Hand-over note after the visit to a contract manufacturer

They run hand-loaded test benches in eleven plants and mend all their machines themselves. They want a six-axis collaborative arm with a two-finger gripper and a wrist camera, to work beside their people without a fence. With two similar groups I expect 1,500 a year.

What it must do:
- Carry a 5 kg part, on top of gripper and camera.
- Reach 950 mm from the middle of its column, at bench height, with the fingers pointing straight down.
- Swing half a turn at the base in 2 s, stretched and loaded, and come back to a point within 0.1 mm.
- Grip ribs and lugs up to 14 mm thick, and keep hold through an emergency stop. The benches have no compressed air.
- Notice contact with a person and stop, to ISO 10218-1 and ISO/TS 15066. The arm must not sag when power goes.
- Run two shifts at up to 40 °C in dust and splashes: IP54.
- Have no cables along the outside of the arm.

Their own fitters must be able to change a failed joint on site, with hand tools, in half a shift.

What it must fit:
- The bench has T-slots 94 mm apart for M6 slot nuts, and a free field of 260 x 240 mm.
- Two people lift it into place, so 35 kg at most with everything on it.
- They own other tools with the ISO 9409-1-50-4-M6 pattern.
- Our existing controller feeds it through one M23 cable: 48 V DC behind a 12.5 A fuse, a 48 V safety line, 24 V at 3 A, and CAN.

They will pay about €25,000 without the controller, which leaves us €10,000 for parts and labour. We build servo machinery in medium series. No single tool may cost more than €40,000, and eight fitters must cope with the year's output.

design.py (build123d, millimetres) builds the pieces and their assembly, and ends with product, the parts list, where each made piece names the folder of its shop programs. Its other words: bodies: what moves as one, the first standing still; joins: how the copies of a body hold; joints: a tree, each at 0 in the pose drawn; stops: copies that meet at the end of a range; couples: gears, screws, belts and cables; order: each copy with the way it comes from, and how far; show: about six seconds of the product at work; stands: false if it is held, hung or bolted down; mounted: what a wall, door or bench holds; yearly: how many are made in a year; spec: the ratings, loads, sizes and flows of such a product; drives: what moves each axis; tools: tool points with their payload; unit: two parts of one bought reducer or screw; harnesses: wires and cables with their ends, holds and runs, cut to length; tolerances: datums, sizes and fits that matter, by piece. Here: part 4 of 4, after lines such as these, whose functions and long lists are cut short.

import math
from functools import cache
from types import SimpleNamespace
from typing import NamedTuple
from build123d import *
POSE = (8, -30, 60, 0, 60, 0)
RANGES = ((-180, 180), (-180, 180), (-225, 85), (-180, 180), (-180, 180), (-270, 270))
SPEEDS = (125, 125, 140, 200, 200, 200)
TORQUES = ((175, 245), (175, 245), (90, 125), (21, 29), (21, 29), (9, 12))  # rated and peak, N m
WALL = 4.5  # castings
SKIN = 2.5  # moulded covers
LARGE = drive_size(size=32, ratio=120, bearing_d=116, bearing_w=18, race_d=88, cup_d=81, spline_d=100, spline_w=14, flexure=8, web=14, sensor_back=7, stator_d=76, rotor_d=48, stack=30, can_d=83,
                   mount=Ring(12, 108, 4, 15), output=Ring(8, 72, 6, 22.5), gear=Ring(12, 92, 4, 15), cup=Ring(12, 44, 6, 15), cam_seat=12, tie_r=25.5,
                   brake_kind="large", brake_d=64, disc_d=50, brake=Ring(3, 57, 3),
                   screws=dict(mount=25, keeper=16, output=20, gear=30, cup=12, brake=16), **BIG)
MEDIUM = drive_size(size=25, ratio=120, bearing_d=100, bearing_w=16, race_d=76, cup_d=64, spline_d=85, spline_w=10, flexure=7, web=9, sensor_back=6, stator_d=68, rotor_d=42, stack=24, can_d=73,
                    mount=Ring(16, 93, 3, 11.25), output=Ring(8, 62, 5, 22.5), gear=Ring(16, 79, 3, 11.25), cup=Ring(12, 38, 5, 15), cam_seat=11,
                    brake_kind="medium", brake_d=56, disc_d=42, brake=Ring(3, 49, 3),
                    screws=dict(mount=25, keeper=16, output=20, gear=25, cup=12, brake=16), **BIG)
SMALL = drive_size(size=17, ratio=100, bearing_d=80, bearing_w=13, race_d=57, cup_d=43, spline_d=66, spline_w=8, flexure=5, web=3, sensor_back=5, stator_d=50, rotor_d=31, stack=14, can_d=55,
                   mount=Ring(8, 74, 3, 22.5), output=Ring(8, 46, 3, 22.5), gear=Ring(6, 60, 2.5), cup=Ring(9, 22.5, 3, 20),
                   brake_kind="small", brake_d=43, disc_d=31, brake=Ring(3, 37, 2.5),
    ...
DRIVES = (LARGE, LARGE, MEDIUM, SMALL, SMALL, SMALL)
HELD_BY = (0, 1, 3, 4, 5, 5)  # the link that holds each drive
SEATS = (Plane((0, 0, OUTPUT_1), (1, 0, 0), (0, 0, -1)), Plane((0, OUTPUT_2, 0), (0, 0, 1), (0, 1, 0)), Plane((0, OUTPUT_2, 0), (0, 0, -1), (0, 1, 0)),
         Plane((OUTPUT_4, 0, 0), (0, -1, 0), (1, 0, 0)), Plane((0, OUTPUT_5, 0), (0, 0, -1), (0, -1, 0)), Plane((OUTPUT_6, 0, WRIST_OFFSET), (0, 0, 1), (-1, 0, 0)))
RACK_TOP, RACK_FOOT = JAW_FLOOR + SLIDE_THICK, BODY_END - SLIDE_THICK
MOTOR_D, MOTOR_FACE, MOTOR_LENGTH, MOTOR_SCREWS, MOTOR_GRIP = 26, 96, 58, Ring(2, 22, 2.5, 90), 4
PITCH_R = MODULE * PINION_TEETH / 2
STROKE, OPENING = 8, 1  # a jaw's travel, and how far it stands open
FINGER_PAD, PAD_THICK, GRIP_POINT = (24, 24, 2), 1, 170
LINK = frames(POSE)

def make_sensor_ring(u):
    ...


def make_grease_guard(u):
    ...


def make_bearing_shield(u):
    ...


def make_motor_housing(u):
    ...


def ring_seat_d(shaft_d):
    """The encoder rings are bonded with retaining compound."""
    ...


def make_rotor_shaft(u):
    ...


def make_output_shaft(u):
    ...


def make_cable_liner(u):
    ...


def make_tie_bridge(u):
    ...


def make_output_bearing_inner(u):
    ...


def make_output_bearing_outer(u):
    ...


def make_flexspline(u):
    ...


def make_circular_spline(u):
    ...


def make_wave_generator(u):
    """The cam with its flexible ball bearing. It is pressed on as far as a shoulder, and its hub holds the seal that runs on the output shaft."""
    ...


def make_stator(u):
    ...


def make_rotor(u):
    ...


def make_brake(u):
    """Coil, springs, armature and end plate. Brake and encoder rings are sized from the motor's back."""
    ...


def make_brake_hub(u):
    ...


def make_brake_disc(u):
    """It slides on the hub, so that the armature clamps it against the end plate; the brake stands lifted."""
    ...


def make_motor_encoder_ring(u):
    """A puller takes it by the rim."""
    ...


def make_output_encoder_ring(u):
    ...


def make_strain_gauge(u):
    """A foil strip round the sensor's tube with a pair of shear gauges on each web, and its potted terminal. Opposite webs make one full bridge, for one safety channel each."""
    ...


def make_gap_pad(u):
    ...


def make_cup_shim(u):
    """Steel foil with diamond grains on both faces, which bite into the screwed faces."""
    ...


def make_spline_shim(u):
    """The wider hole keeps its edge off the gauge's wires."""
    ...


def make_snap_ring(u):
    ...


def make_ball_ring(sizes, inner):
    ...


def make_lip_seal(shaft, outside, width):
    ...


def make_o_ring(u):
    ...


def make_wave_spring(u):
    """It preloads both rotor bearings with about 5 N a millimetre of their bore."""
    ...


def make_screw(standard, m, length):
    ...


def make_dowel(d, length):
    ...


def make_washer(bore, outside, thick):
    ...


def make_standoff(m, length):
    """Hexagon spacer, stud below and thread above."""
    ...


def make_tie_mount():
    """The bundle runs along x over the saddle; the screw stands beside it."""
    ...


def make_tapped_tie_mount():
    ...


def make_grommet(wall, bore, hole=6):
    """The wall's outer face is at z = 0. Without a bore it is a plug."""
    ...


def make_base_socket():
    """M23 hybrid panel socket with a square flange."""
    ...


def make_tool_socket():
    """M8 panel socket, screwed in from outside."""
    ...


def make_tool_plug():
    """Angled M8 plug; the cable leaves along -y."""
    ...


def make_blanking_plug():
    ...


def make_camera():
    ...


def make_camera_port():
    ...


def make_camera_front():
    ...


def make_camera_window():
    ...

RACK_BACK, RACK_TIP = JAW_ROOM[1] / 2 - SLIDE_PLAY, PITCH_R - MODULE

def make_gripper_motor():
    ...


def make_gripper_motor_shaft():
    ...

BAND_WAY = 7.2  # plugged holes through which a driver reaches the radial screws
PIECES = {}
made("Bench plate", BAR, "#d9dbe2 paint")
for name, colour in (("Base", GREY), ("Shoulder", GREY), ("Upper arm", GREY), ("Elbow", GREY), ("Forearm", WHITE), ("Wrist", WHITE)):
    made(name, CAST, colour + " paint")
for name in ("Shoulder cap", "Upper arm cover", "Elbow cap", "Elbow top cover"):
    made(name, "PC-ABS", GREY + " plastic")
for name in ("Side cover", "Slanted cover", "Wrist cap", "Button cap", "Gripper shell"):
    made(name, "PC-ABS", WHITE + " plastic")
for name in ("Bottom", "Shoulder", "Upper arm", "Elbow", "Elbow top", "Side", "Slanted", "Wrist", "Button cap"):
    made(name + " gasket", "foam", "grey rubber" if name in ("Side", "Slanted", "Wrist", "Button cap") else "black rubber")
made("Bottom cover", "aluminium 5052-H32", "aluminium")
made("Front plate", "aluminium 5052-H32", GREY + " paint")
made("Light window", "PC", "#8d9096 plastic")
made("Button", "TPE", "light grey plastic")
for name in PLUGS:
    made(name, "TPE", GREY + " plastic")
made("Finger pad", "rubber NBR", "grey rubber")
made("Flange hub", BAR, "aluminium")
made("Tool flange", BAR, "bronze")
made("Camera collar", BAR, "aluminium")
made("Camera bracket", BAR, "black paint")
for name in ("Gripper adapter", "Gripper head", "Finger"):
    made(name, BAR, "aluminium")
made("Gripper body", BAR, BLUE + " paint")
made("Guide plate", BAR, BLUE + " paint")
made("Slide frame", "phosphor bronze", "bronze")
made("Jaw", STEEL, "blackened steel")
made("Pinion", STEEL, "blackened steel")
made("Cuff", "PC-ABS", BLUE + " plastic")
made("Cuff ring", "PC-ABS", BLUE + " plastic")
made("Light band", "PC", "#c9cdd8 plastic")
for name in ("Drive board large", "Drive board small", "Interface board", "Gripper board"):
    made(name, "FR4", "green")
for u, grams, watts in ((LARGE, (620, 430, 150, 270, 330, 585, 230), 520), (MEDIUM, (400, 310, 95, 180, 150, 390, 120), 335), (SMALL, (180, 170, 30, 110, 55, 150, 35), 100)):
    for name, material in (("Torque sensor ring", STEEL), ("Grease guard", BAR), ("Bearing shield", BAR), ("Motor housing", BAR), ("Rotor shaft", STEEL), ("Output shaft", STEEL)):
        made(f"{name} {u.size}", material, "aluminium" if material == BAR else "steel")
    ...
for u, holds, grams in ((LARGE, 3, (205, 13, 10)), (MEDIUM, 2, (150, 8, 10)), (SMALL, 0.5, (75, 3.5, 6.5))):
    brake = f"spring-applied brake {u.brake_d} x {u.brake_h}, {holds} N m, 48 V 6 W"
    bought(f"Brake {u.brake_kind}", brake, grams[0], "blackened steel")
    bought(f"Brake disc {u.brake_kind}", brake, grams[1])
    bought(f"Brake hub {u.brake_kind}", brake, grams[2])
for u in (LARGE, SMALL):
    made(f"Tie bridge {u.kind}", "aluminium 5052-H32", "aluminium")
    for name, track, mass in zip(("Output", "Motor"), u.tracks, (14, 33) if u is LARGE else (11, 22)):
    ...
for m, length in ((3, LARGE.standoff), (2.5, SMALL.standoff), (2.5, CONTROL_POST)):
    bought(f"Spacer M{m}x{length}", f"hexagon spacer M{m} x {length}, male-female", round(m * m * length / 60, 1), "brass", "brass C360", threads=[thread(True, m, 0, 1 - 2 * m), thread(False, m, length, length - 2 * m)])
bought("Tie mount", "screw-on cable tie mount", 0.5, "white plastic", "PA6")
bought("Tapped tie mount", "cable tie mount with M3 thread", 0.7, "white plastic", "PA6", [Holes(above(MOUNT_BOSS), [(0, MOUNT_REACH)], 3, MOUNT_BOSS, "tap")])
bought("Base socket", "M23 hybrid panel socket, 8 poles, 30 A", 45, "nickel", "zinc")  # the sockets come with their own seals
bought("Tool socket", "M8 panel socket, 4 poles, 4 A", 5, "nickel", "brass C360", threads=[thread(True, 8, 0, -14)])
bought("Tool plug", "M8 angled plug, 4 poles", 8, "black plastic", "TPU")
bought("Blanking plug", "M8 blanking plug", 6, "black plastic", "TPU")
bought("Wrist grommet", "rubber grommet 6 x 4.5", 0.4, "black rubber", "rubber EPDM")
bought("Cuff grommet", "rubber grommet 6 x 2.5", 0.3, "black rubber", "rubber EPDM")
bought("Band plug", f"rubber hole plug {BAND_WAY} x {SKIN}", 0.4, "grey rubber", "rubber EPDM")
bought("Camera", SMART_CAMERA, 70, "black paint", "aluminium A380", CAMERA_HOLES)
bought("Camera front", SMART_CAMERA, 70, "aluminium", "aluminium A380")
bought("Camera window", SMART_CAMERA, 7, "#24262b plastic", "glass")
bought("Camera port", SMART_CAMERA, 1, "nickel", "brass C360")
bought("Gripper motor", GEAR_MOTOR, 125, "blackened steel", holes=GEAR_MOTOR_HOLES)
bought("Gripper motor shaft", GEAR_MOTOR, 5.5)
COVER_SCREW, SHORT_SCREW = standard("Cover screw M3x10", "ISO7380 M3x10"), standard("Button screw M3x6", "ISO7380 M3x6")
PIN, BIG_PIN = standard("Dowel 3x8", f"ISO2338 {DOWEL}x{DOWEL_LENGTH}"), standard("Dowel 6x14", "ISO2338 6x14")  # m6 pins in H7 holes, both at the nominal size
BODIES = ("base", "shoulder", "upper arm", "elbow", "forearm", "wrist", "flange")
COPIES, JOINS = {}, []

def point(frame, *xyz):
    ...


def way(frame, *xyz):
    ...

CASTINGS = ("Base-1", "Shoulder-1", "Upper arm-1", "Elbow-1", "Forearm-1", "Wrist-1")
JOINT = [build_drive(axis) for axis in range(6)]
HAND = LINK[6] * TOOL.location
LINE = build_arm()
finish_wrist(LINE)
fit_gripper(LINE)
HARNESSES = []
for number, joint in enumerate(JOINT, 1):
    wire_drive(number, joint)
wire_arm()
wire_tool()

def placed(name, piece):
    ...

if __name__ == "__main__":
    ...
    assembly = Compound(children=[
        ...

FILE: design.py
        *placed("Circular spline 25", make_circular_spline(MEDIUM)),  # Circular spline 25
        *placed("Wave generator 25", make_wave_generator(MEDIUM)),  # Wave generator 25
        *placed("Stator 25", make_stator(MEDIUM)),  # Stator 25
        *placed("Rotor 25", make_rotor(MEDIUM)),  # Rotor 25
        *placed("Strain gauge 25", make_strain_gauge(MEDIUM)),  # Strain gauge 25
        *placed("Gap pad 25", make_gap_pad(MEDIUM)),  # Gap pad 25
        *placed("Gap seal 25", make_lip_seal(MEDIUM.boss_d, MEDIUM.bearing_d, 4)),  # Gap seal 25
        *placed("Torque sensor ring 17", make_sensor_ring(SMALL)),  # Torque sensor ring 17
        *placed("Grease guard 17", make_grease_guard(SMALL)),  # Grease guard 17
        *placed("O-ring 17", make_o_ring(SMALL)),  # O-ring 17
        *placed("Cup shim 17", make_cup_shim(SMALL)),  # Cup shim 17
        *placed("Spline shim 17", make_spline_shim(SMALL)),  # Spline shim 17
        *placed("Bearing shield 17", make_bearing_shield(SMALL)),  # Bearing shield 17
        *placed("Motor housing 17", make_motor_housing(SMALL)),  # Motor housing 17
        *placed("Rotor shaft 17", make_rotor_shaft(SMALL)),  # Rotor shaft 17
        *placed("Output shaft 17", make_output_shaft(SMALL)),  # Output shaft 17
        *placed("Cable liner 17", make_cable_liner(SMALL)),  # Cable liner 17
        *placed("Output bearing 17 inner ring", make_output_bearing_inner(SMALL)),  # Output bearing 17 inner ring
        *placed("Output bearing 17 outer ring", make_output_bearing_outer(SMALL)),  # Output bearing 17 outer ring
        *placed("Flexspline 17", make_flexspline(SMALL)),  # Flexspline 17
        *placed("Circular spline 17", make_circular_spline(SMALL)),  # Circular spline 17
        *placed("Wave generator 17", make_wave_generator(SMALL)),  # Wave generator 17
        *placed("Stator 17", make_stator(SMALL)),  # Stator 17
        *placed("Rotor 17", make_rotor(SMALL)),  # Rotor 17
        *placed("Strain gauge 17", make_strain_gauge(SMALL)),  # Strain gauge 17
        *placed("Gap pad 17", make_gap_pad(SMALL)),  # Gap pad 17
        *placed("Gap seal 17", make_lip_seal(SMALL.boss_d, SMALL.bearing_d, 4)),  # Gap seal 17
        *placed("Tie bridge large", make_tie_bridge(LARGE)),  # Tie bridge large
        *placed("Brake large", make_brake(LARGE)),  # Brake large
        *placed("Brake disc large", make_brake_disc(LARGE)),  # Brake disc large
        *placed("Brake hub large", make_brake_hub(LARGE)),  # Brake hub large
        *placed("Brake medium", make_brake(MEDIUM)),  # Brake medium
        *placed("Brake disc medium", make_brake_disc(MEDIUM)),  # Brake disc medium

        *placed("Brake hub medium", make_brake_hub(MEDIUM)),  # Brake hub medium
        *placed("Output encoder ring large", make_output_encoder_ring(LARGE)),  # Output encoder ring large
        *placed("Motor encoder ring large", make_motor_encoder_ring(LARGE)),  # Motor encoder ring large
        *placed("Shaft seal large", make_lip_seal(*LARGE.seal)),  # Shaft seal large
        *placed("Tube seal large", make_lip_seal(*LARGE.tube_seal)),  # Tube seal large
        *placed("Wave washer large", make_wave_spring(LARGE)),  # Wave washer large
        *placed("Retaining ring large", make_snap_ring(LARGE)),  # Retaining ring large
        *placed("Tie bridge small", make_tie_bridge(SMALL)),  # Tie bridge small
        *placed("Brake small", make_brake(SMALL)),  # Brake small
        *placed("Brake disc small", make_brake_disc(SMALL)),  # Brake disc small
        *placed("Brake hub small", make_brake_hub(SMALL)),  # Brake hub small
        *placed("Output encoder ring small", make_output_encoder_ring(SMALL)),  # Output encoder ring small
        *placed("Motor encoder ring small", make_motor_encoder_ring(SMALL)),  # Motor encoder ring small
        *placed("Shaft seal small", make_lip_seal(*SMALL.seal)),  # Shaft seal small
        *placed("Tube seal small", make_lip_seal(*SMALL.tube_seal)),  # Tube seal small
        *placed("Wave washer small", make_wave_spring(SMALL)),  # Wave washer small
        *placed("Retaining ring small", make_snap_ring(SMALL)),  # Retaining ring small
        *placed("Spacer M3x22", make_standoff(3, 22)),  # Spacer M3x22
        *placed("Spacer M2.5x20", make_standoff(2.5, 20)),  # Spacer M2.5x20
        *placed("Spacer M2.5x6", make_standoff(2.5, 6)),  # Spacer M2.5x6
        *placed("Tie mount", make_tie_mount()),  # Tie mount
        *placed("Tapped tie mount", make_tapped_tie_mount()),  # Tapped tie mount
        *placed("Base socket", make_base_socket()),  # Base socket
        *placed("Tool socket", make_tool_socket()),  # Tool socket
        *placed("Tool plug", make_tool_plug()),  # Tool plug
        *placed("Blanking plug", make_blanking_plug()),  # Blanking plug
        *placed("Wrist grommet", make_grommet(WALL, 2.3)),  # Wrist grommet
        *placed("Cuff grommet", make_grommet(SKIN, 2.8)),  # Cuff grommet
        *placed("Band plug", make_grommet(SKIN, 0, BAND_WAY)),  # Band plug
        *placed("Camera", make_camera()),  # Camera
        *placed("Camera front", make_camera_front()),  # Camera front
        *placed("Camera window", make_camera_window()),  # Camera window
        *placed("Camera port", make_camera_port()),  # Camera port
        *placed("Gripper motor", make_gripper_motor()),  # Gripper motor
        *placed("Gripper motor shaft", make_gripper_motor_shaft()),  # Gripper motor shaft
        *placed("Cover screw M3x10", make_screw("ISO7380", 3, 10)),  # Cover screw M3x10
        *placed("Button screw M3x6", make_screw("ISO7380", 3, 6)),  # Button screw M3x6
        *placed("Dowel 3x8", make_dowel(3, 8)),  # Dowel 3x8
        *placed("Dowel 6x14", make_dowel(6, 14)),  # Dowel 6x14
        *placed("Bearing 6805 inner ring", make_ball_ring(LARGE.ball, inner=True)),  # Bearing 6805 inner ring
        *placed("Bearing 6805 outer ring", make_ball_ring(LARGE.ball, inner=False)),  # Bearing 6805 outer ring
        *placed("Cap screw M3x16, thread lock", make_screw("ISO4762", 3, 16)),  # Cap screw M3x16, thread lock
        *placed("Countersunk screw M3x10, thread lock", make_screw("ISO10642", 3, 10)),  # Countersunk screw M3x10, thread lock
        *placed("Countersunk screw M3x16, thread lock", make_screw("ISO10642", 3, 16)),  # Countersunk screw M3x16, thread lock
        *placed("Countersunk screw M3x20, thread lock", make_screw("ISO10642", 3, 20)),  # Countersunk screw M3x20, thread lock
        *placed("Cap screw M4x16, thread lock", make_screw("ISO4762", 4, 16)),  # Cap screw M4x16, thread lock
        *placed("Cap screw M5x12, thread lock", make_screw("ISO4762", 5, 12)),  # Cap screw M5x12, thread lock
        *placed("Bearing 6804 inner ring", make_ball_ring(SMALL.ball, inner=True)),  # Bearing 6804 inner ring
        *placed("Bearing 6804 outer ring", make_ball_ring(SMALL.ball, inner=False)),  # Bearing 6804 outer ring
        *placed("Cap screw M4x30, thread lock", make_screw("ISO4762", 4, 30)),  # Cap screw M4x30, thread lock
        *placed("Cap screw M3x5, thread lock", make_screw("ISO4762", 3, 5)),  # Cap screw M3x5, thread lock
        *placed("Cap screw M4x12, thread lock", make_screw("ISO4762", 4, 12)),  # Cap screw M4x12, thread lock
        *placed("Cap screw M3x25, thread lock", make_screw("ISO4762", 3, 25)),  # Cap screw M3x25, thread lock
        *placed("Cap screw M2.5x12, thread lock", make_screw("ISO4762", 2.5, 12)),  # Cap screw M2.5x12, thread lock
        *placed("Cap screw M3x12, thread lock", make_screw("ISO4762", 3, 12)),  # Cap screw M3x12, thread lock
        *placed("Cap screw M3x10, thread lock", make_screw("ISO4762", 3, 10)),  # Cap screw M3x10, thread lock
        *placed("Cap screw M2.5x20, thread lock", make_screw("ISO4762", 2.5, 20)),  # Cap screw M2.5x20, thread lock
        *placed("Cap screw M2.5x5, thread lock", make_screw("ISO4762", 2.5, 5)),  # Cap screw M2.5x5, thread lock
        *placed("Cap screw M4x25, thread lock", make_screw("ISO4762", 4, 25)),  # Cap screw M4x25, thread lock
        *placed("Earth screw M4x8", make_screw("ISO4762", 4, 8)),  # Earth screw M4x8
        *placed("Washer M10", make_washer(10.5, 20, 2)),  # Washer M10
        *placed("Foot bolt M10x35", make_screw("ISO4762", 10, 35)),  # Foot bolt M10x35
        *placed("Cap screw M5x20, thread lock", make_screw("ISO4762", 5, 20)),  # Cap screw M5x20, thread lock
        *placed("Cap screw M3x20, thread lock", make_screw("ISO4762", 3, 20)),  # Cap screw M3x20, thread lock
        *placed("Cap screw M4x20, thread lock", make_screw("ISO4762", 4, 20)),  # Cap screw M4x20, thread lock
        *placed("Board screw 2.9x9.5", make_screw("TAPPING", 2.9, 9.5)),  # Board screw 2.9x9.5
        *placed("Set screw M3x3, thread lock", make_screw("ISO4026", 3, 3)),  # Set screw M3x3, thread lock
        *placed("Cap screw M2.5x8, thread lock", make_screw("ISO4762", 2.5, 8)),  # Cap screw M2.5x8, thread lock
        *placed("Countersunk screw M4x12, thread lock", make_screw("ISO10642", 4, 12)),  # Countersunk screw M4x12, thread lock
        *placed("Cap screw M6x12, thread lock", make_screw("ISO4762", 6, 12)),  # Cap screw M6x12, thread lock
        *placed("Cap screw M6x20, thread lock", make_screw("ISO4762", 6, 20)),  # Cap screw M6x20, thread lock
    ])


# ======== The product

AXES = ((0, 0, 1), (0, 1, 0), (0, 1, 0), (1, 0, 0), (0, 1, 0), (1, 0, 0))
JAW_RANGE = [-OPENING, STROKE - OPENING]
MOVING = [*BODIES, *(f"rotor {n}" for n in range(1, 7)), "pinion", "jaw 1", "jaw 2"]
TOLERANCES = {}


def fit(piece, d, z, size, frame=Plane.XY):
    TOLERANCES.setdefault(piece, {"features": []})["features"].append({"at": point(frame.location, 0, -d / 2, z), "size": size})


for u in (LARGE, MEDIUM, SMALL):  # seats of ball bearings and encoder rings
    fit(f"Rotor shaft {u.size}", u.journal_d, u.front_bearing + 2, "js5")
    fit(f"Rotor shaft {u.size}", ring_seat_d(u.ball[0]), u.motor_ring + 2, "js6")
    fit(f"Output shaft {u.size}", ring_seat_d(u.tube_d), u.output_ring + 1, "js6")
    fit(f"Bearing shield {u.size}", u.ball[1], u.front_bearing + 2, "H7")
    fit(f"Motor housing {u.size}", u.ball[1], u.rear_bearing + 2, "H7")
for u, link, seat in zip(DRIVES, HELD_BY, SEATS):  # seats of the output bearings
    fit(CASTINGS[link].removesuffix("-1"), u.bearing_d, u.bearing_w - 3, "H7", seat)

product = {
    "name": "Six-axis collaborative robot arm with wrist camera and gripper",
    "yearly": 1500,
    "pieces": PIECES,
    "bodies": {body: [f"{piece}-{k + 1}" for piece, copies in COPIES.items() for k, (on, _) in enumerate(copies) if on == body] for body in MOVING},
    "joins": JOINS,
    # Each range is the joint's own. The controller keeps the links clear of the bench and of each other: on this plate axis 2 stops near 120 degrees.
    # The encoders read one turn; the controller keeps count of which turn axis 6 is in.
    "joints": [
        *[{"name": f"axis {k + 1}", "type": "hinge", "on": BODIES[k], "moves": BODIES[k + 1], "at": point(j.frame, 0, 0, j.u.bearing_w / 2), "axis": way(LINK[k + 1], *AXES[k]),
           "range": [end - POSE[k] for end in RANGES[k]]} for k, j in enumerate(JOINT)],
        *[{"name": f"motor {k + 1}", "type": "hinge", "on": j.fixed, "moves": f"rotor {k + 1}", "at": point(j.frame, 0, 0, j.u.stack_front),
           "axis": [v if HELD_BY[k] == k else -v for v in way(LINK[k + 1], *AXES[k])]} for k, j in enumerate(JOINT)],
        {"name": "grip", "type": "hinge", "on": "flange", "moves": "pinion", "at": point(HAND, 0, 0, MOTOR_FACE), "axis": way(HAND, 0, 0, -1), "range": [math.degrees(end / PITCH_R) for end in JAW_RANGE]},
        *[{"name": f"jaw {k + 1}", "type": "slide", "on": "flange", "moves": f"jaw {k + 1}", "at": point(HAND, 0, side * RACK_BACK, RACK_FOOT), "axis": way(HAND, side, 0, 0), "range": JAW_RANGE} for k, side in enumerate((1, -1))]],
    "stops": [stop for k in (1, 2) for stop in ({"joint": f"jaw {k}", "at": JAW_RANGE[0], "between": ["Finger pad-1", "Finger pad-2"]}, {"joint": f"jaw {k}", "at": JAW_RANGE[1], "between": [f"Jaw-{k}", "Gripper body-1"]})],
    "couples": [*[{"follows": f"motor {k + 1}", "drive": f"axis {k + 1}", "ratio": -j.u.ratio, "between": [j.cam, j.cup], "unit": True} for k, j in enumerate(JOINT)],
                *[{"follows": f"jaw {k}", "drive": "grip", "ratio": math.radians(PITCH_R), "between": [f"Jaw-{k}", "Pinion-1"]} for k in (1, 2)]],
    "drives": [*[{"joint": f"axis {k + 1}", "by": [j.stator, j.rotor], "rated": TORQUES[k][0], "peak": TORQUES[k][1], "speed": SPEEDS[k], "brake": True} for k, j in enumerate(JOINT)],
               {"joint": "grip", "by": ["Gripper motor-1", "Gripper motor shaft-1"], "rated": 1.6, "peak": 2.2, "speed": 200}],
    "tools": [{"on": "Gripper body-1", "at": point(HAND, 0, 0, GRIP_POINT), "payload_kg": 5}],
    "tolerances": TOLERANCES,
    "harnesses": HARNESSES,
    "order": LINE.steps,
    "show": [{"move": {"axis 1": -35, "axis 2": 45, "axis 3": -25, "axis 5": -20, "axis 6": -35, "grip": 55}, "seconds": 1.2},
             {"move": {"axis 2": 56, "axis 3": -20, "axis 5": -36}, "seconds": 0.7},
             {"move": {"grip": 0}, "seconds": 0.4},
             {"move": {"axis 1": 0, "axis 2": 25, "axis 3": -45, "axis 4": 50, "axis 5": -25, "axis 6": 90}, "seconds": 1.3},
             {"move": {"axis 1": 45, "axis 2": 56, "axis 3": -20, "axis 4": 0, "axis 5": -36, "axis 6": 45}, "seconds": 1.3},
             {"move": {"grip": 55}, "seconds": 0.4},
             {"move": {"axis 1": 0, "axis 2": 0, "axis 3": 0, "axis 5": 0, "axis 6": 0, "grip": 0}, "seconds": 1.2}],
    "stands": False,
    "mounted": ["Bench plate-1"],  # by six M6 screws and slot nuts, which belong to the bench
    # The arm weighs 28 kg; plate, camera and gripper add an estimated 3.3 kg.
    # IP54 is meant for the arm up to its flange and still to be tested; the gripper is open at its jaws and round its shell
    "spec": {"grams": 31300, "volts": 48, "watts": 250, "ip": 54, "mates": [["Tool flange-1", "PCD 50"]]},
}
